Hand-over note after the customer visit: six-wheeled rover chassis kit

The customer sells niche construction kits to hobby builders. They want a six-wheeled chassis in studless brick-system pieces, as a base for rover models and trailers. It has no drive: people push it by hand or tow it, indoors, on tables and floors.

**What it must do**
- Carry 0.5 kg, centred on the deck.
- Laden, keep all six wheels on the floor while any one pair crosses a 3 mm ridge lying square to its path.
- Stand level when empty.
- Take a hand pressing on the middle of the deck with 50 N for a moment.
- Offer at least 20 free standard holes facing up, for the owner's own model.

**Limits**
- At most 210 mm long, 130 mm wide and 60 mm to the top of the deck.
- At least 10 mm of ground clearance, standing with its payload.
- Under 220 g.

**What it must fit**
The customer's builders already own pieces of this system, so its sizes are fixed:
- hole pitch 8 mm
- pin holes 4.9 mm, with a recess 6.2 mm across and 0.8 mm deep at each mouth
- pieces 7.8 mm thick along their holes and 7.4 mm wide
- cross-shaped axles 4.7 mm across, with ribs 1.8 mm thick

**Building**
The owner builds it by hand without tools, and must be able to take it apart and rebuild it many times.

**Business**
About 5,000 kits a year. It is a middle-priced product: buyers compare kits, but they notice loose joints. The maker is a moulder of small plastic goods. He has no painting or gluing station, and wants one tool to serve several jobs wherever it can. His packers can do one small pre-assembly per kit type, no more.

---

**What the brief asks of the wheels**

The payload is 4.9 N, or 1.6 N an axle. The hand press is ten times the payload, so it sizes the structure, while the payload sizes the springing. I expect about 0.75 N of sprung weight, so a laden axle carries some 1.9 N above its own wheels. Six wheels on a rigid deck would rock on a 3 mm ridge, so each pair needs at least 3 mm of travel.

**A deck of three frames**

Two long beams with cross pieces would make a deck, but would need a mould 184 mm long. I use three frames of 5 x 7 pitches instead, 55.8 x 39.8 mm, because the same frame can also carry the wheels: one mould then makes six pieces per kit. Each upper frame has eight upright holes, so 24 face up.

The frames stand 64 mm apart, with a nine-hole cross beam in each gap. The length is 2 x 64 + 55.8 = 183.8 mm. Frames two pitches longer would give 231.8 mm, which is too long. Three long pins pass through frame, beam and frame at each gap.

**The lower frame is the swing arm**

A wheel carrier sliding on upright guides could jam in dry plastic. A hinge does not, so each lower frame hangs from two L-beams on smooth pins, 16 mm ahead of the wheel axle. The wheel axle runs in the frame's middle side holes.

Using the rear side holes instead would double the travel, but would put all axles 16 mm behind the middle of the deck. The front axle would then carry 46% of a central load. The middle holes give enough travel, so they win.

The frames are 24 mm apart in height. At 16 mm the eyes at the arm's tail would have 0.4 mm before they met the deck. At 32 mm the deck's top would stand at 60.65 mm, over the limit. At 24 mm the tail rises 8.4 mm, the arm swings 12.4 degrees and the wheels rise 16 x sin 12.4° = 3.4 mm. A three-hole beam doubles each side bar over the wheel axle.

**Shocks that fit under the deck**

An upright shock at the tail would have 16 mm from eye to eye and would have to close by 8.4 mm, until its 7.4 mm eyes nearly touched. I lay the shocks forward through the frame opening instead. They are then 43.1 mm long and close by 5.0 mm.

Each arm has two. The coil is 0.4 mm steel wire, 6.8 mm across, with five working turns: about 0.2 N/mm. It is 19 mm long free and 17.1 mm fitted, so it starts with 1.9 mm of preload.

- An axle starts to give at 2 x 0.38 N x 22.3 mm / 16 mm = 1.1 N.
- At full travel it carries 2 x 1.37 N x 23.5 mm / 15.6 mm = 4.1 N.
- About the swing pins, the springs give 17 to 64 N mm.

Empty, an axle sees about 0.25 N of sprung weight, so the arms rest on their rebound stops and the deck is level. With coils 1.6 mm short an axle gives from 0.18 N, and the empty deck sinks by about 0.1 mm. The payload sinks the deck by (1.9 - 1.1) / 0.9 = 0.9 mm, a quarter of the travel.

The rod's barbs in the body's windows are the rebound stop. Upward, the eye pins meet the upper frame, while the rod still has 0.6 mm below it. Hard knocks therefore bypass the shocks.

**Wheels on a shared axle**

A stub axle held in one side bar could lean: 0.2 mm of play over a 6.2 mm bearing is 1.8 degrees. So a coupler in the frame opening keys both axles into one shaft, carried by two holes 32 mm apart. A single 103.8 mm axle would also do. It saves no mould, though, and the six-pitch axle also serves as the lower tie axle.

The wheels' middles stand 48 mm from the centreline, which makes the chassis 116 mm wide; a pitch further out would give 132 mm. Two bushes and a half bush fill the space between frame and hub on each side. The tyres are 49.5 mm across and leave 14.5 mm between neighbours.

There is no motor. With a friction of 0.25, the bearings of a laden chassis ask about 5.7 N x 0.25 x 2.35 / 24.75 = 0.14 N of push.

**What a hand does to it**

Pressed in the middle with 50 N, all arms reach their stops. If the six wheels share equally, each takes 8.3 N, 29 mm outside its bearing. That is 242 N mm on the axle's 6.8 mm³, or 36 MPa, against about 65 MPa at yield for acetal. Each gap carries 16.7 N x 32 mm = 533 N mm, or 178 N mm a long pin. Across its slot that is about 35 MPa. The deck bends, so the middle axle takes more than its share; I estimate 0.6 to 0.7 of yield. The play of the long pins adds to that share, and at about 30 N the axle yields.

**Fits that survive rebuilding**

Pins, axles, bushes, coupler and shock rods are acetal, which springs well. Frames, beams, rims and shock bodies are ABS; of these only the rim's slit hub has to spring. The tyres are SEBS, a thermoplastic elastomer.

Pins have split ends with lips 5.2 mm across. Their backs are ramps, so a hand can pull them out. Friction ribs, 0.1 mm tight, stand on the springy halves of all but the pivot pins. Cross bores have 0.1 mm of play, and two sprung jaws do the gripping. I estimate that a hub slides at 17 N and the coupler at 18 N. These fits need holes, lips and jaws within 0.02 mm, which means tuning the tools.

**Seventeen moulds and one coil**

Even the rarest piece is needed 10,000 times a year, so all plastics are injection moulded in their own colour. Nothing is painted or glued. Three pieces reuse another's mould, which leaves 17 moulds.

The straight beams and L-beams come from simple two-plate moulds, with pockets between the holes to keep the walls thin. The frame needs four slides for its cross holes. The recesses inside its opening run out downward, so that the core can leave. Most pins are parted along their axis, with the gate on a sunk flat on the collar. The springs are the only pieces not moulded; they are coiled from wire. There are no cables or hoses.

**Building it, and taking it apart**

1. Join the upper frames with long pins and cross beams, and add the friction pins.
2. Build each arm: coupler, pivot pins, wheel axles and arm beams, then the shock pair on its lower tie axle.
3. Hold the arm under its frame and press on the L-beams.
4. Push the upper tie axle through, taking up shock, bush and shock.
5. Add the wheel bushes, then the wheels with their tyres.

The shocks are packed assembled: that is the one pre-assembly. It makes 119 elements in the box. To take an arm out, pull off its wheels to make room for the fingers, then pull off the L-beams and draw out the upper tie axle, whose ends now stand 8 mm out of the frame.

**Check against the brief**

- Payload 0.5 kg: met. The bump stops are reached at about 1.2 kg.
- 3 mm ridge, laden: met by calculation only with coils of the drawn length. Under the middle axle it takes 3.7 N of the 5.7 N sprung load, so the end axles keep about 1 N each. Under an end axle the deck pitches and less travel is used: the end axles take 2.3 N each and the middle one keeps 1 N. With coils 1.6 mm too long they would need 3.2 N each, more than the load gives, and the middle wheels lift. The coils need a closer length tolerance. A load set well off the middle leaves less on the far wheels.
- Level when empty: met.
- 50 N on the middle of the deck: not shown. The middle axle's share, with the pins' play, has to be worked out before release, and then to be tested. It is for a moment only, not a standing load.
- Free holes facing up: met, 24.
- Fit with the builders' own pieces: met as drawn, with 8 mm pitch, 4.9 mm holes, 6.2 x 0.8 mm recesses, 7.8 x 7.4 mm beams and 4.7 mm axles with 1.8 mm ribs.
- Length, width and height: met, at 183.8, 116 and 52.65 mm.
- Ground clearance: met, 13 mm under the L-beams empty and about 12 mm laden.
- Mass: met on estimate. My first figure was 185 g; the groups add up to 35 + 3 x (9 + 39 + 5) = 194 g.
- Building and rebuilding by hand: grip forces and wear to be tested.
- Price: not costed. The share of 17 moulds in each kit has to be worked out first.

Some weak spots remain. Right over an end axle, that axle carries everything and yields from about 30 N (15 N x 29 mm / 6.8 mm³ = 64 MPa). That stays open: it needs a stronger axle, unless the customer, whom I have yet to ask, rules out a hand there. Empty, the chassis is too light to press its springs in by 3 mm, so a ridge lifts other wheels. Only friction damps the springs, and the solid axles scrub their tyres in curves.

design.py (build123d, millimetres) builds the pieces and their assembly, and ends with product, the parts list, where each made piece names the folder of its shop programs. Its other words: bodies: what moves as one, the first standing still; joins: how the copies of a body hold; joints: a tree, each at 0 in the pose drawn; stops: copies that meet at the end of a range; loops: pins that close a linkage; rolls: how it runs on the floor; springs: their two ends; order: each copy with the way it comes from, and how far; show: about six seconds of the product at work; along: threaded on before the wire is fixed; carries: the load of its use; yearly: how many are made in a year; spec: the ratings, loads, sizes and flows of such a product; tools: tool points with their payload.

FILE: design.py
"""Six-wheeled brick rover chassis: three sprung axle modules of studless construction elements.
The kit has 119 elements; each of the six shock absorbers is one of them, and is packed assembled from its three parts."""
import math

from build123d import *


# The 8 mm studless construction system: holes, pins and axles have its standard sizes.
# As for all such elements, the tools are tuned until holes, lips, ribs and jaws come out within 0.02
PITCH = 8
THICK = 7.8  # of a beam, along its holes
BEAM_W = 7.4
HOLE_D = 4.9
RECESS_D = 6.2
RECESS_DEPTH = 0.8
LAND = THICK / 2 - RECESS_DEPTH  # from the middle of a hole to the floor of its recess
SHANK_D = 4.7  # pins and axles run in a hole with 0.2 of play
END_GAP = PITCH - THICK  # an element is this much shorter than its pitches
LEAD_IN = 0.3
CORNER_R = 0.3
DRAFT = 0.5
SLOPE = math.tan(math.radians(DRAFT))

# Beams: straight ones of 9 and 3 holes, and an L of 3 x 5
CROSS_BEAM_HOLES = [(k * PITCH, 0) for k in range(-4, 5)]
ARM_BEAM_HOLES = [(k * PITCH, 0) for k in range(-1, 2)]
L_BEAM_HOLES = [(k * PITCH, 0) for k in (-2, -1)] + [(0, -k * PITCH) for k in range(5)]
POCKET_W = 5.2
POCKET_DEPTH = 3
POCKET_DRAFT = 1
BOSS_D = 7.2

# Frame, 5 x 7 pitches
FRAME_X = 3 * PITCH  # middle of an end bar
FRAME_Y = 2 * PITCH  # middle of a side bar
SIDE_HOLES = [k * 2 * PITCH for k in (-1, 0, 1)]
END_HOLES = [k * PITCH for k in (-1, 0, 1)]
DECK_HOLES = [(k * PITCH, y) for k in (-3, -1, 1, 3) for y in (-FRAME_Y, FRAME_Y)]
TUBE_POCKET_L = 8.6
TUBE_POCKET_DEPTH = 2.6
END_POCKET_L = 25
END_POCKET_H = 5.8
END_POCKET_DEPTH = 5.6

# Snap pins, for the standard pin hole: a smooth leg goes in with about 7 N, a ribbed one with about 9 N
PIN_BORE = 3.1
PIN_BORE_ROOT = 2.8  # under the collar
COLLAR_D = 5.9
COLLAR_L = 1.6
GATE_SINK = 0.5  # a flat on the collar keeps the gate's stub clear of the recess
LIP_OVER = 5.2  # across both lips; each half closes by 0.15 to pass a hole
LIP_CREST = 0.1
LIP_NOSE = 30  # degrees: the lead-in
LIP_BACK = 50  # degrees: a ramp and no ledge, so that a hand pulls the pin out again
SLOT_W = 1.3
SLOT_L = 6.4
RIB_D = 0.8  # friction ribs stand on the springy halves and take out the rattle
RIB_L = 2
RIB_RAMP = 1
RIB_OVER = 5  # 0.1 tight at the waist of a hole, where they lie
RIB_ANGLE = 65  # from the lip: so near the slot, the ribs leave the lip standing out
BAND_L = 3  # of the long pin's two friction pads
BAND_W = 2.6
BAND_RAMP = 15  # degrees
BAND_SLOT_L = 6  # lets the pads spring, and leaves the tube whole at both seams

# Cross axles and what grips them. A cross bore keys its axle, and two sprung jaws press on the tips of one pair of its ribs:
# a half bush slides with about 4 N, a bush with 7 N, a hub with 17 N and the coupler with 18 N
AXLE_RIB = 1.8
AXLE_ROOT_R = 0.3
BORE_MOUTH_D = SHANK_D + 2 * LEAD_IN
BORE_PLAY = 0.1  # everywhere but at the jaws
GRIP = 0.1  # tight between the jaws
GRIP_RAMP = 0.6
UPPER_TIE_PITCHES = 7
WHEEL_AXLE_PITCHES = 6  # the same element serves as the lower tie axle
BUSH_D = 7.2
BUSH_WAIST = 6.6  # leaves a wall of 0.9 over the bore
BUSH_FLANGE = 1
HALF_BUSH_L = PITCH / 2
WHEEL_BUSHES = 2  # with one half bush they fill the gap between frame and hub
COUPLER_GRIP = 0.07  # its jaws are tied at both ends, and so are stiffer
COUPLER_GRIP_L = 3  # from the floor of a socket: the jaws keep away from the mouth ring, which can't spring
COUPLER_RING = 2  # the closed mouth bears the wheel's tilting moment
COUPLER_WEB = 1.2  # between the two windows

# Rim, about its own z with the dish toward +z
WHEEL_W = 20
RIM_D = 30.4
FLANGE_T = 1.2
SEAT_D = 29
BEAD_W = 2.4
BEAD_RIB_T = 1
DISH = [(14, 10), (12.3, 9), (12.1, 4.8), (10.7, 4.4), (10.2, 0.7)]  # radius and height, from the lip to the disc
RIM_WALL = 1.4
DISC_HOLES = 6
DISC_HOLE_D = 2.8
DISC_HOLE_R = 8.1
HUB_RING_D = 12.2
HUB_RING_TOP = 4.2
HUB_RECESS_D = 7.7
HUB_L = PITCH  # behind the disc
HUB_GRIP_L = 4  # from its free end: the jaws stop short of the ribs, where the hub can't spring
HUB_RIB_T = 1.1
HUB_RIB_H = 3
DIMPLES = 10  # places round the hub ring; the lug takes the first
DIMPLE_D = 1
DIMPLE_R = 5
DIMPLE_DEPTH = 0.6
DIMPLE_DRAFT = 5
LUG_D = 3
LUG_R = 6.2

# Tyre 49.5 x 20
TYRE_D = 49.5
SHOULDER_R = 2
TYRE_WALL = 2.4
TREAD_T = 3.3  # the beads stretch by half to leave the core
STRETCH = 0.4  # of the beads on their seats
TREAD_PITCHES = 27
GROOVE_W = 0.7
GROOVE_DEPTH = 0.9
GROOVE_RUN_OUT = 0.2  # the shoulder grooves fade out at the sidewalls
ZIGZAGS = (1.7, 4.5)  # nearest that each pair of grooves comes to the middle of the tread
ZIGZAG_SWING = 1.2

# Layout, from the middle of a module. The lower frame is the swing arm: it hangs on the L-beams at PIVOT_X,
# carries the wheel axle in its middle, and presses two shocks through the eye pins at its tail.
MODULES = [k * 8 * PITCH for k in (-1, 0, 1)]
SIDES = (-1, 1)
AXLE_Z = TYRE_D / 2
DECK_Z = AXLE_Z + 3 * PITCH
DECK_TOP = DECK_Z + THICK / 2
PIVOT_X = 2 * PITCH
EYE_X = -FRAME_X
EYE_Z = AXLE_Z + PITCH
L_BEAM_Y = FRAME_Y + PITCH
ARM_PINS = (ARM_BEAM_HOLES[0][0], ARM_BEAM_HOLES[-1][0])  # an arm beam doubles each side bar over the wheel axle
SHOCK_Y = PITCH
WHEEL_Y = 6 * PITCH
AXLE_IN = (PITCH + END_GAP) / 2  # inner end of a wheel axle

# Shock absorber: fully out, it holds the arm level
SHOCK_L = math.hypot(PIVOT_X - EYE_X, DECK_Z - EYE_Z)
SHOCK_TILT = math.degrees(math.atan2(DECK_Z - EYE_Z, PIVOT_X - EYE_X))
BARREL_L = 21
SPIGOT_D = 5.9  # centres the spring
SPIGOT_L = 2.5
SHOCK_BORE = 4.1
WINDOW_W = 2.6
WINDOW_L = 10.5
WINDOW_END = 15  # from the body's eye
STEM_D = 3.9
SPRING_SEAT = 5  # from the rod's eye
SPRING_SEAT_D = 7.6
SEAT_T = 1.2
BARB_RISE = 0.55  # over the stem; each prong closes by 0.45 to pass the bore
BARB_CREST = 0.4
BARB_L = 2
BARB_W = 2.2
FORK_W = 1.6
FORK_L = 12
FLUTE_L = 12.5
STEM_WEB = 1.4
OVERTRAVEL = 0.6  # left under the rod when the arm meets its stop
SPRING_D = 6.8
SPRING_WIRE = 0.4
SPRING_COILS = 5  # 0.2 N/mm: an axle gives from 1 N, and the payload sinks it by a quarter of its travel
SPRING_L = SHOCK_L - BARREL_L - SPRING_SEAT
SPRING_FREE = 19  # to EN 15800 grade 2: the shortest spring of a lot still holds the empty chassis level

# The arm swings up until its eye pins meet the upper frame
EYE_ARM = math.hypot(PIVOT_X - EYE_X, EYE_Z - AXLE_Z)
BUMP_RISE = DECK_Z - (THICK + BEAM_W) / 2 - AXLE_Z
BUMP_RUN = math.sqrt(EYE_ARM**2 - BUMP_RISE**2)
SWING = math.degrees(math.asin(BUMP_RISE / EYE_ARM) - math.asin((EYE_Z - AXLE_Z) / EYE_ARM))
STROKE = SHOCK_L - math.hypot(BUMP_RUN, DECK_Z - AXLE_Z - BUMP_RISE)
SHOCK_SWING = SHOCK_TILT - math.degrees(math.atan2(DECK_Z - AXLE_Z - BUMP_RISE, BUMP_RUN))
BORE_FLOOR = WINDOW_END - BARB_L - STROKE - OVERTRAVEL

FROM_BASE = (Align.CENTER, Align.CENTER, Align.MIN)
FACES = [Pos(0, 0, THICK / 2), Pos(0, 0, -THICK / 2) * Rot(180, 0, 0)]  # of a beam, z outward


def pin_hole():
    """The standard pin hole along z, with a recess at each mouth; it is drafted from its middle, where two core pins meet."""
    with BuildPart() as hole:
        Cone(HOLE_D / 2, HOLE_D / 2 + LAND * SLOPE, LAND, align=FROM_BASE)
        with Locations((0, 0, LAND)):
            Cone(RECESS_D / 2, RECESS_D / 2 + 2 * SLOPE, RECESS_DEPTH + END_GAP, align=FROM_BASE)
        mirror(about=Plane.XY)
    return hole.part


def frame_cross_hole():
    """A pin hole through a bar of the frame, with z toward the opening and y up. Its inner recess runs out downward, so that the core leaves it."""
    foot = RECESS_D / 2 + 2 * THICK * SLOPE
    with BuildPart() as hole:
        Cylinder(HOLE_D / 2, THICK)
        with Locations(Plane.YX.offset(LAND)):
            Cone(RECESS_D / 2, RECESS_D / 2 + 2 * SLOPE, RECESS_DEPTH + END_GAP, align=FROM_BASE)
        with BuildSketch(Plane.XY.rotated((DRAFT, 0, 0)).offset(LAND)):
            Circle(RECESS_D / 2)
            Polygon((-RECESS_D / 2, 0), (-foot, -THICK), (foot, -THICK), (RECESS_D / 2, 0), align=None)
        extrude(amount=RECESS_DEPTH + END_GAP)
    return hole.part


def eye_boss():
    """The round boss about a single pin hole, drafted from its middle."""
    with BuildPart() as boss:
        Cone(BEAM_W / 2, BEAM_W / 2 - THICK / 2 * SLOPE, THICK / 2, align=FROM_BASE)
        mirror(about=Plane.XY)
    return boss.part


def cross_section(play=0):
    """The standard cross axle's section, or a bore that is so much larger."""
    with BuildSketch() as cross:
        Rectangle(PITCH, AXLE_RIB + play)
        Rectangle(AXLE_RIB + play, PITCH)
        fillet(cross.vertices().sort_by_distance((0, 0, 0))[:4], AXLE_ROOT_R - play / 2)
        Circle((SHANK_D + play) / 2, mode=Mode.INTERSECT)
    return cross.sketch


def cross_bore(depth, grip, jaw_length, jaw_start=0, both_ways=False):
    """A bore for a cross axle, from z = 0 up, with a lead-in where the axle enters. Its two jaws face each other along x, and are ramped at their ends."""
    section, tight, clear = cross_section(BORE_PLAY), (SHANK_D - grip) / 2, SHANK_D / 2 + BORE_PLAY
    with BuildPart() as jaws:
        with BuildSketch(Plane.XZ):
            Polygon((clear, 0), (clear, jaw_length), (tight, jaw_length - GRIP_RAMP), (tight, GRIP_RAMP), align=None)
        revolve(axis=Axis.Z)
        Box(PITCH, AXLE_RIB + 2 * LEAD_IN, jaw_length, align=FROM_BASE, mode=Mode.INTERSECT)
    with BuildPart() as bore:
        extrude(section, amount=depth)
        with Locations((0, 0, jaw_start)):
            add(jaws.part, mode=Mode.SUBTRACT)
        with Locations([Plane.XY, Plane.YX.offset(-depth)] if both_ways else [Plane.XY]):
            Cone(BORE_MOUTH_D / 2, AXLE_RIB / 2, 2 * LEAD_IN, align=FROM_BASE)
    return bore.part


def pocket_round_bosses(length, width, depth, bosses):
    """A drafted pocket from z = 0 down, in which the bosses of a row of holes along x are left standing."""
    growth = depth * math.tan(math.radians(POCKET_DRAFT))
    with BuildPart() as pocket:
        with BuildSketch():
            Rectangle(length, width)
        extrude(amount=-depth, taper=POCKET_DRAFT)
        with Locations((0, 0, -depth)):
            with GridLocations(PITCH, 0, bosses, 1):
                Cone(BOSS_D / 2 + growth, BOSS_D / 2, depth, align=FROM_BASE, mode=Mode.SUBTRACT)
    return pocket.part


def beam(path):
    """A beam through a chain of holes, with a pocket in both faces between each two."""
    hole, pocket = pin_hole(), pocket_round_bosses(PITCH / 2, POCKET_W, POCKET_DEPTH, 2)
    steps = list(zip(path, path[1:]))
    links = [Location(((a[0] + b[0]) / 2, (a[1] + b[1]) / 2), 90 * (a[0] == b[0])) for a, b in steps]
    with BuildPart() as part:
        with BuildSketch(Plane.XY.offset(THICK / 2)):
            with Locations(links):
                SlotCenterToCenter(PITCH, BEAM_W)
        extrude(amount=-THICK, taper=DRAFT)
        with Locations(links):
            with Locations(FACES):
                add(pocket, mode=Mode.SUBTRACT)
        with Locations(path):
            add(hole, mode=Mode.SUBTRACT)
    return part.part


def make_cross_beam():
    return beam(CROSS_BEAM_HOLES)


def make_arm_beam():
    return beam(ARM_BEAM_HOLES)


def make_l_beam():
    return beam(L_BEAM_HOLES)


def make_frame():
    hole, cross_hole = pin_hole(), frame_cross_hole()
    end_pocket = pocket_round_bosses(END_POCKET_L, END_POCKET_H, END_POCKET_DEPTH, len(END_HOLES))
    foot = THICK - 2 * THICK * SLOPE  # the bars narrow downward
    tubes = [(x, s * FRAME_Y) for x in SIDE_HOLES for s in SIDES]
    cross_holes = [Plane((x, y, 0), x_dir=(math.copysign(1, y), 0, 0), z_dir=(0, -y, 0)) for x, y in tubes]
    cross_holes += [Plane((s * FRAME_X, y, 0), x_dir=(0, -s, 0), z_dir=(-s, 0, 0)) for y in END_HOLES for s in SIDES]
    with BuildPart() as pockets:  # over and under the tube of each cross hole in the side bars
        with BuildSketch(Plane.XY.offset(THICK / 2)):
            with Locations(tubes):
                RectangleRounded(TUBE_POCKET_L, POCKET_W, CORNER_R)
        extrude(amount=-TUBE_POCKET_DEPTH, taper=POCKET_DRAFT)
        with BuildSketch(Plane.XY.offset(-THICK / 2)):
            with Locations([(x, y + math.copysign(RECESS_DEPTH / 2, y)) for x, y in tubes]):
                RectangleRounded(TUBE_POCKET_L, POCKET_W - RECESS_DEPTH, CORNER_R)
        extrude(amount=TUBE_POCKET_DEPTH, taper=POCKET_DRAFT)
        with Locations(tubes):
            Cylinder(BOSS_D / 2, THICK, rotation=(90, 0, 0), mode=Mode.SUBTRACT)
    with BuildPart() as frame:
        with BuildSketch(Plane.XY.offset(THICK / 2)):
            RectangleRounded(2 * FRAME_X + THICK, 2 * FRAME_Y + THICK, THICK / 2)
        extrude(amount=-THICK, taper=DRAFT)
        with BuildSketch(Plane.XY.offset(-THICK / 2)):
            RectangleRounded(2 * FRAME_X - foot, 2 * FRAME_Y - foot, CORNER_R)
        extrude(amount=THICK, taper=DRAFT, mode=Mode.SUBTRACT)
        add(pockets.part, mode=Mode.SUBTRACT)
        with Locations([Plane((s * (FRAME_X + THICK / 2), 0, 0), x_dir=(0, s, 0), z_dir=(s, 0, 0)) for s in SIDES]):
            add(end_pocket, mode=Mode.SUBTRACT)
        with Locations(DECK_HOLES):
            add(hole, mode=Mode.SUBTRACT)
        with Locations(cross_holes):
            add(cross_hole, mode=Mode.SUBTRACT)
    return frame.part


def pin_lip():
    """The lip of one springy half, with its tip at x = 0: the shank's own circle moved out along y, so that it passes the hole when the half closes.
    Its back ramp lies on the edge of the hole."""
    top, rise, catch = SHANK_D / 2, (LIP_OVER - SHANK_D) / 2, (LIP_OVER - HOLE_D) / 2
    back_slope, nose_slope = math.tan(math.radians(LIP_BACK)), math.tan(math.radians(LIP_NOSE))
    back = catch / back_slope - RECESS_DEPTH
    nose, foot = back + LIP_CREST, top - rise - LIP_CREST
    heel = back - (top - foot) / back_slope
    with BuildPart() as lip:
        with BuildSketch(Plane.XZ.offset(-rise)):
            Polygon((heel, 0), (0, 0), (0, top + nose * nose_slope), (nose, top), (back, top), (heel, foot), align=None)
        revolve(axis=Axis((0, rise, 0), (1, 0, 0)))
    return lip.part


def friction_ribs():
    """Four ribs about a shank along x, two on each springy half, with a ramp at both ends."""
    end = RIB_L / 2 + RIB_RAMP
    with BuildPart() as rib:
        with BuildSketch():
            Polygon((-end, 0), (end, 0), (end, RIB_D / 4), (RIB_L / 2, RIB_D / 2), (-RIB_L / 2, RIB_D / 2), (-end, RIB_D / 4), align=None)
        revolve(axis=Axis.X)
    with BuildPart() as ribs:
        with Locations([Rot(half + side * RIB_ANGLE, 0, 0) * Pos(0, (RIB_OVER - RIB_D) / 2, 0) for half in (0, 180) for side in SIDES]):
            add(rib.part)
    return ribs.part


def friction_band():
    """Two pads that face each other along y, about a shank along x."""
    with BuildPart() as band:
        with BuildSketch():
            with Locations((0, RIB_OVER / 2)):
                Trapezoid(BAND_L, (RIB_OVER - SHANK_D) / 2, BAND_RAMP, align=(Align.CENTER, Align.MAX))
            Rectangle(BAND_L, SHANK_D / 2, align=(Align.CENTER, Align.MIN))
        revolve(axis=Axis.X)
        Box(BAND_L, PITCH, BAND_W, mode=Mode.INTERSECT)
    return band.part


def pin_leg(pitches, ribs):
    """One end of a snap pin along +x: half a collar, a hollow shank, and a lip on each of two springy halves.
    A leg of two pitches has a slotted friction band for the beam that it passes."""
    lip, leg_ribs, band = pin_lip(), friction_ribs(), friction_band()
    tip = pitches * PITCH - END_GAP / 2
    with BuildPart() as leg:
        with BuildSketch():
            Polygon((0, 0), (tip, 0), (tip, SHANK_D / 2 - END_GAP), (tip - END_GAP, SHANK_D / 2), (COLLAR_L / 2, SHANK_D / 2),
                    (COLLAR_L / 2, COLLAR_D / 2), (0, COLLAR_D / 2), align=None)
        revolve(axis=Axis.X)
        with Locations(Pos(tip, 0, 0), Pos(tip, 0, 0) * Rot(180, 0, 0)):
            add(lip)
        if ribs:
            with Locations((tip - THICK / 2, 0)):
                add(leg_ribs)
        if pitches > 1:
            with Locations((PITCH / 2, 0)):
                add(band)
        with Locations(Plane.YZ):
            Cone(PIN_BORE_ROOT / 2, PIN_BORE / 2, tip, align=FROM_BASE, mode=Mode.SUBTRACT)
        with BuildSketch():
            with Locations((tip, 0)):
                SlotOverall(2 * SLOT_L, SLOT_W)
            if pitches > 1:
                with Locations((PITCH / 2, 0)):
                    SlotOverall(BAND_SLOT_L, SLOT_W)
        extrude(amount=PITCH / 2, both=True, mode=Mode.SUBTRACT)
    return leg.part


def snap_pin(left, right, ribs):
    legs = pin_leg(left, ribs), pin_leg(right, ribs)
    with BuildPart() as pin:
        add(legs[0], rotation=(0, 0, 180))
        add(legs[1])
        with Locations((0, COLLAR_D / 2)):
            Box(COLLAR_L, 2 * GATE_SINK, COLLAR_D, mode=Mode.SUBTRACT)
    return pin.part


def make_friction_pin():
    return snap_pin(1, 1, ribs=True)


def make_pivot_pin():
    return snap_pin(1, 1, ribs=False)


def make_long_pin():
    return snap_pin(1, 2, ribs=True)


def make_eye_pin():
    # Stands in a corner hole of the arm and holds the lower tie axle in its eye
    boss, hole, leg = eye_boss(), pin_hole(), pin_leg(1, ribs=True)
    with BuildPart() as pin:
        add(boss)
        with BuildSketch(Plane.YZ):
            Circle(COLLAR_D / 2)
        extrude(amount=PITCH / 2)
        with Locations((PITCH / 2, 0)):
            add(leg)
        add(hole, mode=Mode.SUBTRACT)
    return pin.part


def cross_axle(pitches):
    """A standard cross axle along x, with a lead-in at both ends."""
    length = pitches * PITCH - END_GAP
    section = cross_section()
    with BuildPart() as axle:
        with BuildSketch(Plane.YZ):
            add(section)
        extrude(amount=length / 2, both=True)
        chamfer(axle.edges().filter_by(GeomType.CIRCLE).filter_by(lambda e: e.radius > AXLE_RIB), LEAD_IN)
    return axle.part


def make_upper_tie_axle():
    return cross_axle(UPPER_TIE_PITCHES)


def make_wheel_axle():
    return cross_axle(WHEEL_AXLE_PITCHES)


def make_axle_coupler():
    """Keys two wheel axles together, and locates them between the side bars of the arm. Its jaws grip at the floor of each socket;
    a window from the mouth ring to the middle web lets them spring."""
    end = (3 * PITCH - END_GAP) / 2
    depth, window = end - AXLE_IN, (COUPLER_WEB / 2, end - COUPLER_RING)
    bore = cross_bore(depth, COUPLER_GRIP, depth, jaw_start=depth - COUPLER_GRIP_L)
    with BuildPart() as coupler:
        Cylinder(BUSH_D / 2, 2 * end, rotation=(0, 90, 0))
        chamfer(coupler.edges().filter_by(GeomType.CIRCLE), LEAD_IN)
        with PolarLocations(0, 2):
            with Locations(Plane.YZ.offset(-end)):
                add(bore, mode=Mode.SUBTRACT)
        with BuildSketch():
            with PolarLocations(sum(window) / 2, 2):
                SlotOverall(window[1] - window[0], SLOT_W)
        extrude(amount=THICK / 2, both=True, taper=-DRAFT, mode=Mode.SUBTRACT)
    return coupler.part


def bush(length):
    """A flanged bush along x, slit from end to end, so that it springs onto a cross axle."""
    bore = cross_bore(length, GRIP, length, both_ways=True)
    end, flange, flank = length / 2, length / 2 - BUSH_FLANGE, (BUSH_D - BUSH_WAIST) / 2
    with BuildPart() as part:
        with BuildSketch():
            Polygon((0, 0), (end, 0), (end, BUSH_D / 2), (flange, BUSH_D / 2), (flange - flank, BUSH_WAIST / 2), (0, BUSH_WAIST / 2), align=None)
            mirror(about=Plane.YZ)
        revolve(axis=Axis.X)
        with Locations(Plane.YZ.offset(-end)):
            add(bore, mode=Mode.SUBTRACT)
        with BuildSketch():  # the slit faces down
            Rectangle(length, SLOT_W)
        extrude(amount=-BUSH_D / 2, mode=Mode.SUBTRACT)
    return part.part


def make_spacer_bush():
    return bush(THICK)


def make_half_bush():
    return bush(HALF_BUSH_L)


def make_rim():
    bore = cross_bore(HUB_L + DISH[-1][1], GRIP, HUB_GRIP_L)
    face, seat = WHEEL_W / 2, WHEEL_W / 2 - FLANGE_T
    rib = seat - BEAD_W
    (step_r, step_z), (well_r, well_z), (disc_r, disc_z) = DISH[2:]
    # The tyre side: flange, bead seat, bead rib and well
    outside = [(disc_r + RIM_WALL, 0), (well_r + RIM_WALL, well_z - RIM_WALL), (step_r + RIM_WALL, step_z - RIM_WALL),
               (step_r + RIM_WALL, rib - BEAD_RIB_T), (RIM_D / 2, rib - BEAD_RIB_T), (RIM_D / 2, rib), (SEAT_D / 2, rib),
               (SEAT_D / 2, seat), (RIM_D / 2, seat), (RIM_D / 2, face)]
    with BuildPart() as rim:
        with BuildSketch(Plane.XZ):
            Polygon((0, 0), *outside, *DISH, (0, disc_z), align=None)
            mirror(about=Plane.XZ)
        revolve(axis=Axis.Z)
        with BuildSketch():
            Circle(HUB_RING_D / 2)
            with Locations((LUG_R, 0)):
                Circle(LUG_D / 2)
        extrude(amount=HUB_RING_TOP, taper=POCKET_DRAFT)
        with BuildSketch():
            Circle(BEAM_W / 2)
        extrude(amount=-HUB_L, taper=POCKET_DRAFT)
        with BuildSketch():
            with PolarLocations(disc_r / 2, DISC_HOLES):
                Rectangle(disc_r + RIM_WALL, HUB_RIB_T)
        extrude(amount=-HUB_RIB_H, taper=POCKET_DRAFT)
        with BuildSketch(Plane.XY.offset(HUB_RING_TOP)):
            Circle(HUB_RECESS_D / 2)
        extrude(amount=disc_z - HUB_RING_TOP, taper=POCKET_DRAFT, mode=Mode.SUBTRACT)
        with BuildSketch(Plane.XY.offset(HUB_RING_TOP)):
            with PolarLocations(DIMPLE_R, DIMPLES - 1, 360 / DIMPLES, 360 - 360 / DIMPLES):
                Circle(DIMPLE_D / 2)
        extrude(amount=-DIMPLE_DEPTH, taper=DIMPLE_DRAFT, mode=Mode.SUBTRACT)
        with BuildSketch(Plane.XY.offset(disc_z)):
            with PolarLocations(DISC_HOLE_R, DISC_HOLES, 180 / DISC_HOLES):
                Circle(DISC_HOLE_D / 2)
        extrude(amount=-2 * disc_z, taper=POCKET_DRAFT, mode=Mode.SUBTRACT)
        with Locations((0, 0, -HUB_L)):
            add(bore, mode=Mode.SUBTRACT)
        with BuildSketch(Plane.XZ):  # one slit up to the disc lets the hub spring
            with Locations((0, -HUB_L)):
                SlotOverall(2 * (HUB_L - RIM_WALL), SLOT_W, rotation=90)
        extrude(amount=BEAM_W / 2, mode=Mode.SUBTRACT)
    return rim.part


def tread_grooves():
    """The grooves of one pitch of the tread, about +x: a hexagon between zigzag ribs, and a cut across each shoulder."""
    angle = 360 / TREAD_PITCHES
    half = TYRE_D / 2 * math.tan(math.radians(angle / 2))
    floor = TYRE_D / 2 - GROOVE_DEPTH
    with BuildPart() as grooves:
        with BuildSketch(Plane.YZ.offset(floor - SHOULDER_R)):
            for near in ZIGZAGS:
                line = [(-2 * half, near - ZIGZAG_SWING), (0, near + ZIGZAG_SWING), (2 * half, near - ZIGZAG_SWING)]
                Polygon(*[(u, v - GROOVE_W / 2) for u, v in line], *[(u, v + GROOVE_W / 2) for u, v in line[::-1]], align=None)
            with Locations((0, ZIGZAGS[1] + ZIGZAG_SWING)):
                Rectangle(GROOVE_W, WHEEL_W / 2, align=(Align.CENTER, Align.MIN))
            mirror(about=Plane.XZ)
        extrude(amount=2 * SHOULDER_R + GROOVE_DEPTH)
        for side in SIDES:
            with Locations(Rot(0, 0, side * angle / 2) * Pos(floor, 0, 0)):
                Box(2 * SHOULDER_R, GROOVE_W, 2 * ZIGZAGS[0])
        with BuildSketch(Plane.XZ.rotated((0, 0, -angle / 2))):
            with Locations((floor, 0)):
                Rectangle(2 * SHOULDER_R + GROOVE_DEPTH, WHEEL_W + SHOULDER_R)
            RectangleRounded(2 * floor, WHEEL_W + GROOVE_RUN_OUT, SHOULDER_R - GROOVE_DEPTH / 2, mode=Mode.SUBTRACT)
        revolve(axis=Axis.Z, revolution_arc=angle, mode=Mode.INTERSECT)
    return grooves.part


def tyre_room():
    """The section of the air inside a tyre, from its axis out: past the rim's flanges, between the beads and under the tread."""
    seat = WHEEL_W / 2 - FLANGE_T
    bead, wall = seat - BEAD_W, WHEEL_W / 2 - TYRE_WALL
    bore, heel, crown = (SEAT_D - STRETCH) / 2, RIM_D / 2 + FLANGE_T, TYRE_D / 2 - TREAD_T
    with BuildSketch() as room:
        Polygon((0, 0), (crown, 0), (crown, wall), (heel + TYRE_WALL, wall), (heel, bead), (bore, bead), (bore, seat),
                (RIM_D / 2, seat), (RIM_D / 2, WHEEL_W / 2), (0, WHEEL_W / 2), align=None)
        fillet(room.vertices().group_by(Axis.X)[-1].sort_by(Axis.Y)[-1], SHOULDER_R / 2)
        mirror(about=Plane.XZ)
    return room.sketch


def make_tyre():
    grooves, room = tread_grooves(), tyre_room()
    with BuildPart() as tyre:
        with BuildSketch(Plane.XZ) as section:
            Rectangle(TYRE_D / 2, WHEEL_W, align=(Align.MIN, Align.CENTER))
            fillet(section.vertices().group_by(Axis.X)[-1], SHOULDER_R)
            add(room, mode=Mode.SUBTRACT)
        revolve(axis=Axis.Z)
        with PolarLocations(0, TREAD_PITCHES, 90 + 180 / TREAD_PITCHES):
            add(grooves, mode=Mode.SUBTRACT)
    return tyre.part


def make_shock_body():
    """Eye at the origin and barrel along +x, with the spring's seat and spigot at its mouth."""
    boss, hole = eye_boss(), pin_hole()
    mouth = BARREL_L + SPIGOT_L
    floor_r = SHOCK_BORE / 2 - (WINDOW_END - BORE_FLOOR) * SLOPE  # the bore is drafted behind its guide
    with BuildPart() as body:
        with BuildSketch():
            Polygon((0, 0), (BORE_FLOOR, 0), (BORE_FLOOR, floor_r), (WINDOW_END, SHOCK_BORE / 2), (mouth - LEAD_IN, SHOCK_BORE / 2),
                    (mouth, SHOCK_BORE / 2 + LEAD_IN), (mouth, SPIGOT_D / 2 - LEAD_IN), (mouth - LEAD_IN, SPIGOT_D / 2),
                    (BARREL_L, SPIGOT_D / 2), (BARREL_L, SPRING_SEAT_D / 2), (BARREL_L - SEAT_T, SPRING_SEAT_D / 2),
                    (BARREL_L - SEAT_T, BUSH_D / 2), (0, BUSH_D / 2), align=None)
        revolve(axis=Axis.X)
        add(boss)
        add(hole, mode=Mode.SUBTRACT)
        with BuildSketch():  # the barbs run in this window, which also cores out the neck
            with Locations((WINDOW_END, 0)):
                Rectangle(WINDOW_L, WINDOW_W, align=(Align.MAX, Align.CENTER))
        extrude(amount=THICK / 2, both=True, taper=-DRAFT, mode=Mode.SUBTRACT)
    return body.part


def rod_barb():
    """The barb of one prong, with the rod's tip at x = 0. Its crest is the stem's own circle moved out along y; its back is square, for it stays in."""
    with BuildPart() as barb:
        with BuildSketch(Plane.XZ.offset(-BARB_RISE)):
            Polygon((-BARB_L, 0), (-LEAD_IN, 0), (-LEAD_IN, STEM_D / 2 - BARB_RISE - LEAD_IN), (BARB_CREST - BARB_L, STEM_D / 2),
                    (-BARB_L, STEM_D / 2), align=None)
        revolve(axis=Axis((0, BARB_RISE, 0), (1, 0, 0)))
        Box(PITCH, PITCH, BARB_W, mode=Mode.INTERSECT)
    return barb.part


def make_shock_rod():
    """Eye at the origin and stem along +x. Its forked tip snaps into the body's window, where the barbs are the rebound stop."""
    boss, hole, barb = eye_boss(), pin_hole(), rod_barb()
    tip = SHOCK_L - WINDOW_END + BARB_L
    with BuildPart() as rod:
        with BuildSketch():
            Polygon((0, 0), (tip, 0), (tip, STEM_D / 2 - LEAD_IN), (tip - LEAD_IN, STEM_D / 2), (SPRING_SEAT + SEAT_T, STEM_D / 2),
                    (SPRING_SEAT + SEAT_T, SPIGOT_D / 2 - LEAD_IN), (SPRING_SEAT, SPIGOT_D / 2), (SPRING_SEAT, SPRING_SEAT_D / 2),
                    (SPRING_SEAT - SEAT_T, SPRING_SEAT_D / 2), (SPRING_SEAT - SEAT_T, STEM_D / 2), (0, STEM_D / 2), align=None)
        revolve(axis=Axis.X)
        with Locations(Pos(tip, 0, 0), Pos(tip, 0, 0) * Rot(180, 0, 0)):
            add(barb)
        with BuildSketch():
            with Locations((tip, 0)):
                SlotOverall(2 * FORK_L, FORK_W)
        extrude(amount=STEM_D, both=True, mode=Mode.SUBTRACT)
        with BuildSketch(Plane.XY.offset(STEM_WEB / 2), Plane.XY.offset(-(STEM_WEB + STEM_D) / 2)):  # flutes core out the stem
            with Locations((tip - FORK_L + FORK_W, 0)):
                Rectangle(FLUTE_L, FORK_W, align=(Align.MAX, Align.CENTER))
        extrude(amount=STEM_D / 2, mode=Mode.SUBTRACT)
        with Locations(Plane.XZ):
            add(boss)
            add(hole, mode=Mode.SUBTRACT)
    return rod.part


def make_shock_spring():
    with BuildPart() as spring:
        with BuildSketch():
            Circle(SPRING_D / 2)
            Circle(SPRING_D / 2 - SPRING_WIRE, mode=Mode.SUBTRACT)
        extrude(amount=SPRING_L)
    return spring.part


GAPS = [(a + b) / 2 for a, b in zip(MODULES, MODULES[1:])]
CORNERS = [(x, s) for x in MODULES for s in SIDES]
ACROSS = Rot(0, 0, 90)  # lays a piece's x across the chassis
UPRIGHT = Rot(90, 0, 0)  # lays a piece's z across the chassis
STANDING = Rot(0, 90, 0)  # stands a piece's x upright
UP_SHOCK = Vector(1, 0, 0).rotate(Axis.Y, -SHOCK_TILT)


def upper_eye(x, y=0):
    return Vector(x + PIVOT_X, y, DECK_Z)


def lower_eye(x, y=0):
    return Vector(x + EYE_X, y, EYE_Z)


def wheel_place(x, side):
    return Pos(x, side * WHEEL_Y, AXLE_Z) * Rot(-90 * side, 0, 0)


if __name__ == "__main__":
    frame, cross_beam, arm_beam, l_beam = make_frame(), make_cross_beam(), make_arm_beam(), make_l_beam()
    long_pin, friction_pin, pivot_pin, eye_pin = make_long_pin(), make_friction_pin(), make_pivot_pin(), make_eye_pin()
    upper_tie, wheel_axle = make_upper_tie_axle(), make_wheel_axle()
    coupler, spacer, half_bush = make_axle_coupler(), make_spacer_bush(), make_half_bush()
    rim, tyre = make_rim(), make_tyre()
    shock_body, shock_rod, shock_spring = make_shock_body(), make_shock_rod(), make_shock_spring()
    seam = FRAME_Y + PITCH / 2
    axle_y = AXLE_IN + (WHEEL_AXLE_PITCHES * PITCH - END_GAP) / 2
    assembly = Compound(children=[
        *[Pos(x, 0, z) * frame for z in (DECK_Z, AXLE_Z) for x in MODULES],  # Frame
        *[Pos(x, 0, DECK_Z) * ACROSS * UPRIGHT * cross_beam for x in GAPS],  # Cross beam
        *[Pos(x - PITCH / 2, y, DECK_Z) * long_pin for x in GAPS for y in END_HOLES],  # Long pin
        *[Pos(upper_eye(x, s * L_BEAM_Y)) * UPRIGHT * l_beam for x, s in CORNERS],  # L-beam
        *[Pos(x, s * seam, DECK_Z) * ACROSS * UPRIGHT * friction_pin for x, s in CORNERS],  # Friction pin
        *[Pos(x + PIVOT_X, s * seam, AXLE_Z) * ACROSS * UPRIGHT * pivot_pin for x, s in CORNERS],  # Pivot pin
        *[Pos(x, s * FRAME_Y, AXLE_Z + PITCH) * arm_beam for x, s in CORNERS],  # Arm beam
        *[Pos(x + pin_x, s * FRAME_Y, AXLE_Z + PITCH / 2) * STANDING * friction_pin for x, s in CORNERS for pin_x in ARM_PINS],  # Arm pin
        *[Pos(lower_eye(x, s * FRAME_Y)) * STANDING * UPRIGHT * eye_pin for x, s in CORNERS],  # Eye pin
        *[Pos(upper_eye(x)) * ACROSS * upper_tie for x in MODULES],  # Upper tie axle
        *[Pos(lower_eye(x)) * ACROSS * wheel_axle for x in MODULES],  # Lower tie axle
        *[Pos(eye(x)) * ACROSS * spacer for eye in (upper_eye, lower_eye) for x in MODULES],  # Spacer bush
        *[Plane(upper_eye(x, s * SHOCK_Y), -UP_SHOCK, (0, 1, 0)).location * shock_body for x, s in CORNERS],  # Shock body
        *[Pos(lower_eye(x, s * SHOCK_Y)) * Rot(0, -SHOCK_TILT, 0) * shock_rod for x, s in CORNERS],  # Shock rod
        *[Pos(lower_eye(x, s * SHOCK_Y) + UP_SHOCK * SPRING_SEAT) * Rot(0, 90 - SHOCK_TILT, 0) * shock_spring for x, s in CORNERS],  # Shock spring
        *[Pos(x, 0, AXLE_Z) * ACROSS * coupler for x in MODULES],  # Axle coupler
        *[Pos(x, s * axle_y, AXLE_Z) * ACROSS * wheel_axle for x, s in CORNERS],  # Wheel axle
        *[Pos(x, s * (seam + (k + 0.5) * PITCH), AXLE_Z) * ACROSS * spacer for x, s in CORNERS for k in range(WHEEL_BUSHES)],  # Wheel bush
        *[Pos(x, s * (WHEEL_Y - HUB_L - HALF_BUSH_L / 2), AXLE_Z) * ACROSS * half_bush for x, s in CORNERS],  # Half bush
        *[Pos(lower_eye(x, s * (seam + HALF_BUSH_L / 2))) * ACROSS * half_bush for x, s in CORNERS],  # Half bush
        *[wheel_place(x, s) * rim for x, s in CORNERS],  # Rim
        *[wheel_place(x, s) * tyre for x, s in CORNERS],  # Tyre
    ])

GREY, BLACK, BLUE, RED = "#c4c5c7 plastic", "#19191b plastic", "#1f3f9e plastic", "#c8231e plastic"
POM = "acetal (POM)"
PIECES = [
    ("Frame", "ABS", GREY), ("Cross beam", "ABS", BLACK), ("Arm beam", "ABS", GREY), ("L-beam", "ABS", BLACK),
    ("Long pin", POM, BLUE), ("Friction pin", POM, BLACK), ("Arm pin", POM, BLUE), ("Pivot pin", POM, GREY), ("Eye pin", POM, BLACK),
    ("Upper tie axle", POM, GREY), ("Lower tie axle", POM, GREY), ("Wheel axle", POM, BLACK),
    ("Axle coupler", POM, BLACK), ("Spacer bush", POM, RED), ("Wheel bush", POM, GREY), ("Half bush", POM, GREY),
    ("Rim", "ABS", GREY), ("Tyre", "TPE", "black rubber"),  # the tyre's grade is SEBS
    ("Shock body", "ABS", GREY), ("Shock rod", POM, BLACK), ("Shock spring", "spring steel", "steel"),
]
SAME_MOULD = {"Arm pin": "Friction pin", "Lower tie axle": "Wheel axle", "Wheel bush": "Spacer bush"}  # in another colour
MODULE_NUMBERS = range(1, len(MODULES) + 1)
Y = [0, 1, 0]
PAYLOAD_KG = 0.5
HAND_N = 50  # pressing on the deck for a moment
RIDGE = math.floor(SWING)


def pair(piece, number):
    """The two copies of a piece in that module, or in that arm beam."""
    return [f"{piece}-{2 * number - 1}", f"{piece}-{2 * number}"]


def bushes(axle):
    """The bushes on a wheel axle, from the frame outward."""
    return [*[f"Wheel bush-{(axle - 1) * WHEEL_BUSHES + k + 1}" for k in range(WHEEL_BUSHES)], f"Half bush-{axle}"]


def tie_bush(corner):
    """The half bush on one end of a lower tie axle."""
    return f"Half bush-{len(CORNERS) + corner}"


def long_pins(gap):
    return [f"Long pin-{3 * gap - k}" for k in (2, 1, 0)]


def hinge(name, on, moves, at, swing=None):
    """A hinge across the chassis; without a swing it turns all round."""
    joint = {"name": name, "type": "hinge", "on": on, "moves": moves, "at": list(at), "axis": Y}
    return {**joint, "range": [0, swing]} if swing else joint


def put(copy, way=None, travel=0):
    copies = copy if isinstance(copy, list) else [copy]
    return {"put": copies, "from": list(way), "travel": travel} if way else {"put": copies}


bodies, joins, joints, stops, loops, springs = {"chassis": []}, [], [], [], [], []
order = [put("Frame-1")]
for gap in (1, 2):
    joins += [[pin, f"Frame-{gap + k}", "snap"] for pin in long_pins(gap) for k in (0, 1)]
    joins += [[pin, f"Cross beam-{gap}", "press"] for pin in long_pins(gap)]  # the friction band only takes out the rattle: the two frames shut the beam in
    order += [put(long_pins(gap), (1, 0, 0), 12), put(f"Cross beam-{gap}", (1, 0, 0), 20), put(f"Frame-{gap + 1}", (1, 0, 0), 12)]

for m, x in zip(MODULE_NUMBERS, MODULES):
    upper, lower, coupler_copy = f"Frame-{m}", f"Frame-{m + 3}", f"Axle coupler-{m}"
    arm, wheels = f"arm {m}", f"wheel set {m}"
    ends = list(zip((2 * m - 1, 2 * m), SIDES))
    bodies["chassis"] += [upper, *pair("L-beam", m), *pair("Friction pin", m)]
    bodies[arm] = [lower, *pair("Pivot pin", m), *pair("Eye pin", m), *pair("Arm beam", m), *pair("Arm pin", 2 * m - 1), *pair("Arm pin", 2 * m)]
    bodies[wheels] = [coupler_copy, *pair("Wheel axle", m), *bushes(2 * m - 1), *bushes(2 * m), *pair("Rim", m), *pair("Tyre", m)]
    bodies[f"upper tie {m}"] = [f"Upper tie axle-{m}", f"Spacer bush-{m}"]
    bodies[f"lower tie {m}"] = [f"Lower tie axle-{m}", f"Spacer bush-{m + 3}", tie_bush(2 * m - 1), tie_bush(2 * m)]
    for axle_copy, *bush_copies in (bodies[f"upper tie {m}"], bodies[f"lower tie {m}"]):
        joins += [[axle_copy, copy, "press"] for copy in bush_copies]
    joints += [
        hinge(f"swing {m}", "chassis", arm, (x + PIVOT_X, 0, AXLE_Z), SWING),
        hinge(f"wheels {m}", arm, wheels, (x, 0, AXLE_Z)),
        hinge(f"upper tie axle {m}", "chassis", f"upper tie {m}", upper_eye(x)),
        hinge(f"lower tie axle {m}", arm, f"lower tie {m}", lower_eye(x)),
    ]
    stops += [{"joint": f"swing {m}", "at": 0, "between": [f"Shock rod-{2 * m}", f"Shock body-{2 * m}"]},
              {"joint": f"swing {m}", "at": SWING, "between": [f"Eye pin-{2 * m}", upper]}]
    arm_steps = [put(lower), put(coupler_copy, (0, 0, 1), 12)]  # the side bars hold the coupler lengthwise, and back it while an axle goes in
    # The lower tie axle is the pilot: bush, shocks and eye pins are threaded onto it one by one, and a half bush closes each end
    tie_steps = [put(f"Lower tie axle-{m}"), put(f"Spacer bush-{m + 3}", (0, -1, 0), 32)]
    for n, s in ends:
        barrel, rod, y = f"shock body {n}", f"shock rod {n}", s * SHOCK_Y
        seats = lower_eye(x, y) + UP_SHOCK * SPRING_SEAT, upper_eye(x, y) - UP_SHOCK * BARREL_L
        bodies[barrel], bodies[rod] = [f"Shock body-{n}"], [f"Shock rod-{n}"]
        joins += [[f"Friction pin-{n}", upper, "snap"], [f"Friction pin-{n}", f"L-beam-{n}", "snap"],
                  [f"Eye pin-{n}", lower, "snap"]]
        joins += [[pin, copy, "snap"] for pin in pair("Arm pin", n) for copy in (lower, f"Arm beam-{n}")]
        # The smooth pin snaps into both holes and is free to turn in either; it counts with the arm
        joins += [[f"Pivot pin-{n}", lower, "snap"], [f"Pivot pin-{n}", f"L-beam-{n}", "snap"]]
        # The barbs only keep the rod from coming out, and it slides in the body
        joins.append([f"Shock rod-{n}", f"Shock body-{n}", "snap"])
        # The tyre is stretched over the rim, and each bead lies between a flange and a rib
        joins.append([f"Tyre-{n}", f"Rim-{n}", "snap"])
        joins += [[f"Wheel axle-{n}", copy, "press"] for copy in (coupler_copy, *bushes(n), f"Rim-{n}")]
        # The upper eye turns on the upper tie axle, which lies loose in the chassis; the ranges are what the arm's swing uses
        joints += [hinge(f"shock pivot {n}", "chassis", barrel, upper_eye(x, y), SHOCK_SWING),
                   {"name": f"shock stroke {n}", "type": "slide", "on": barrel, "moves": rod, "at": list(seats[1]),
                    "axis": list(UP_SHOCK), "range": [0, STROKE]}]
        loops.append({"between": [rod, f"lower tie {m}"], "at": list(lower_eye(x, y)), "axis": Y})
        springs.append({"copy": f"Shock spring-{n}", "from": [rod, list(seats[0])], "to": [barrel, list(seats[1])]})
        shock_steps = [put(f"Shock rod-{n}"), put(f"Shock spring-{n}", UP_SHOCK, 30), put(f"Shock body-{n}", UP_SHOCK, 16)]
        tie_steps += [{"group": f"shock {n}", "steps": shock_steps}, put(f"@shock {n}", (0, s, 0), 24),
                      put(f"Eye pin-{n}", (0, s, 0), 16), put(tie_bush(n), (0, s, 0), 8)]
        arm_steps += [put(f"Pivot pin-{n}", (0, s, 0), 12), put(f"Wheel axle-{n}", (0, s, 0), 20),
                      put(pair("Arm pin", n), (0, 0, 1), 12), put(f"Arm beam-{n}", (0, 0, 1), 12)]
        order.append(put(f"Friction pin-{n}", (0, s, 0), 12))
    arm_steps += [{"group": f"shock pair {m}", "steps": tie_steps}, put(f"@shock pair {m}", (0, 0, 1), 12)]
    order += [{"group": f"swing arm {m}", "steps": arm_steps}, put(f"@swing arm {m}", (0, 0, -1), 20)]
    order += [put(f"L-beam-{n}", (0, s, 0), 12) for n, s in ends]
    # The upper tie axle goes in a pitch at a time, and takes up near shock, bush and far shock as each is held in front of it
    order += [put(f"Spacer bush-{m}", (0, 0, 1), 12), put(f"Upper tie axle-{m}", (0, -1, 0), 60)]

for n, (x, s) in enumerate(CORNERS, 1):
    order += [put(copy, (0, s, 0), 36) for copy in bushes(n)]
    order += [{"group": f"wheel {n}", "steps": [put(f"Rim-{n}"), put(f"Tyre-{n}", (0, s, 0), 24)]}, put(f"@wheel {n}", (0, s, 0), 20)]

# The chassis is pushed or towed: it is sold without motors, boards or cables.
product = {
    "name": "Six-wheeled brick rover chassis",
    "yearly": 5000,
    "pieces": {name: {"folder": SAME_MOULD.get(name, name).lower().replace(" ", "_").replace("-", "_"), "material": material, "finish": finish}
               for name, material, finish in PIECES},
    "bodies": bodies,
    "joins": joins,
    "joints": joints,
    "stops": stops,
    "loops": loops,
    "springs": springs,
    "rolls": {"along": [1, 0, 0], "wheels": [[f"wheels {m}", tyre_copy] for m in MODULE_NUMBERS for tyre_copy in pair("Tyre", m)]},
    "order": order,
    "tools": [{"on": "Frame-2", "at": [0, 0, DECK_TOP], "payload_kg": PAYLOAD_KG}],
    "carries": [{"on": [f"Frame-{m}" for m in MODULE_NUMBERS], "newtons": round(PAYLOAD_KG * 9.81, 1)}],
    "spec": {
        "size": [MODULES[-1] - MODULES[0] + 2 * FRAME_X + THICK, 2 * WHEEL_Y + WHEEL_W, DECK_TOP],
        "grams": 185,
        "loads": [{"on": "Frame-2", "newtons": HAND_N, "way": [0, 0, -1]}],
    },
    "show": [
        {"move": {"roll": 40}, "seconds": 0.8, "steady": True},
        {"move": {"roll": 72, "swing 3": RIDGE}, "seconds": 0.6, "steady": True},
        {"move": {"roll": 104, "swing 3": 0}, "seconds": 0.6, "steady": True},
        {"move": {"roll": 136, "swing 2": RIDGE}, "seconds": 0.6, "steady": True},
        {"move": {"roll": 168, "swing 2": 0}, "seconds": 0.6, "steady": True},
        {"move": {"roll": 200, "swing 1": RIDGE}, "seconds": 0.6, "steady": True},
        {"move": {"roll": 232, "swing 1": 0}, "seconds": 0.6, "steady": True},
        {"move": {"roll": 0}, "seconds": 2},
    ],
}
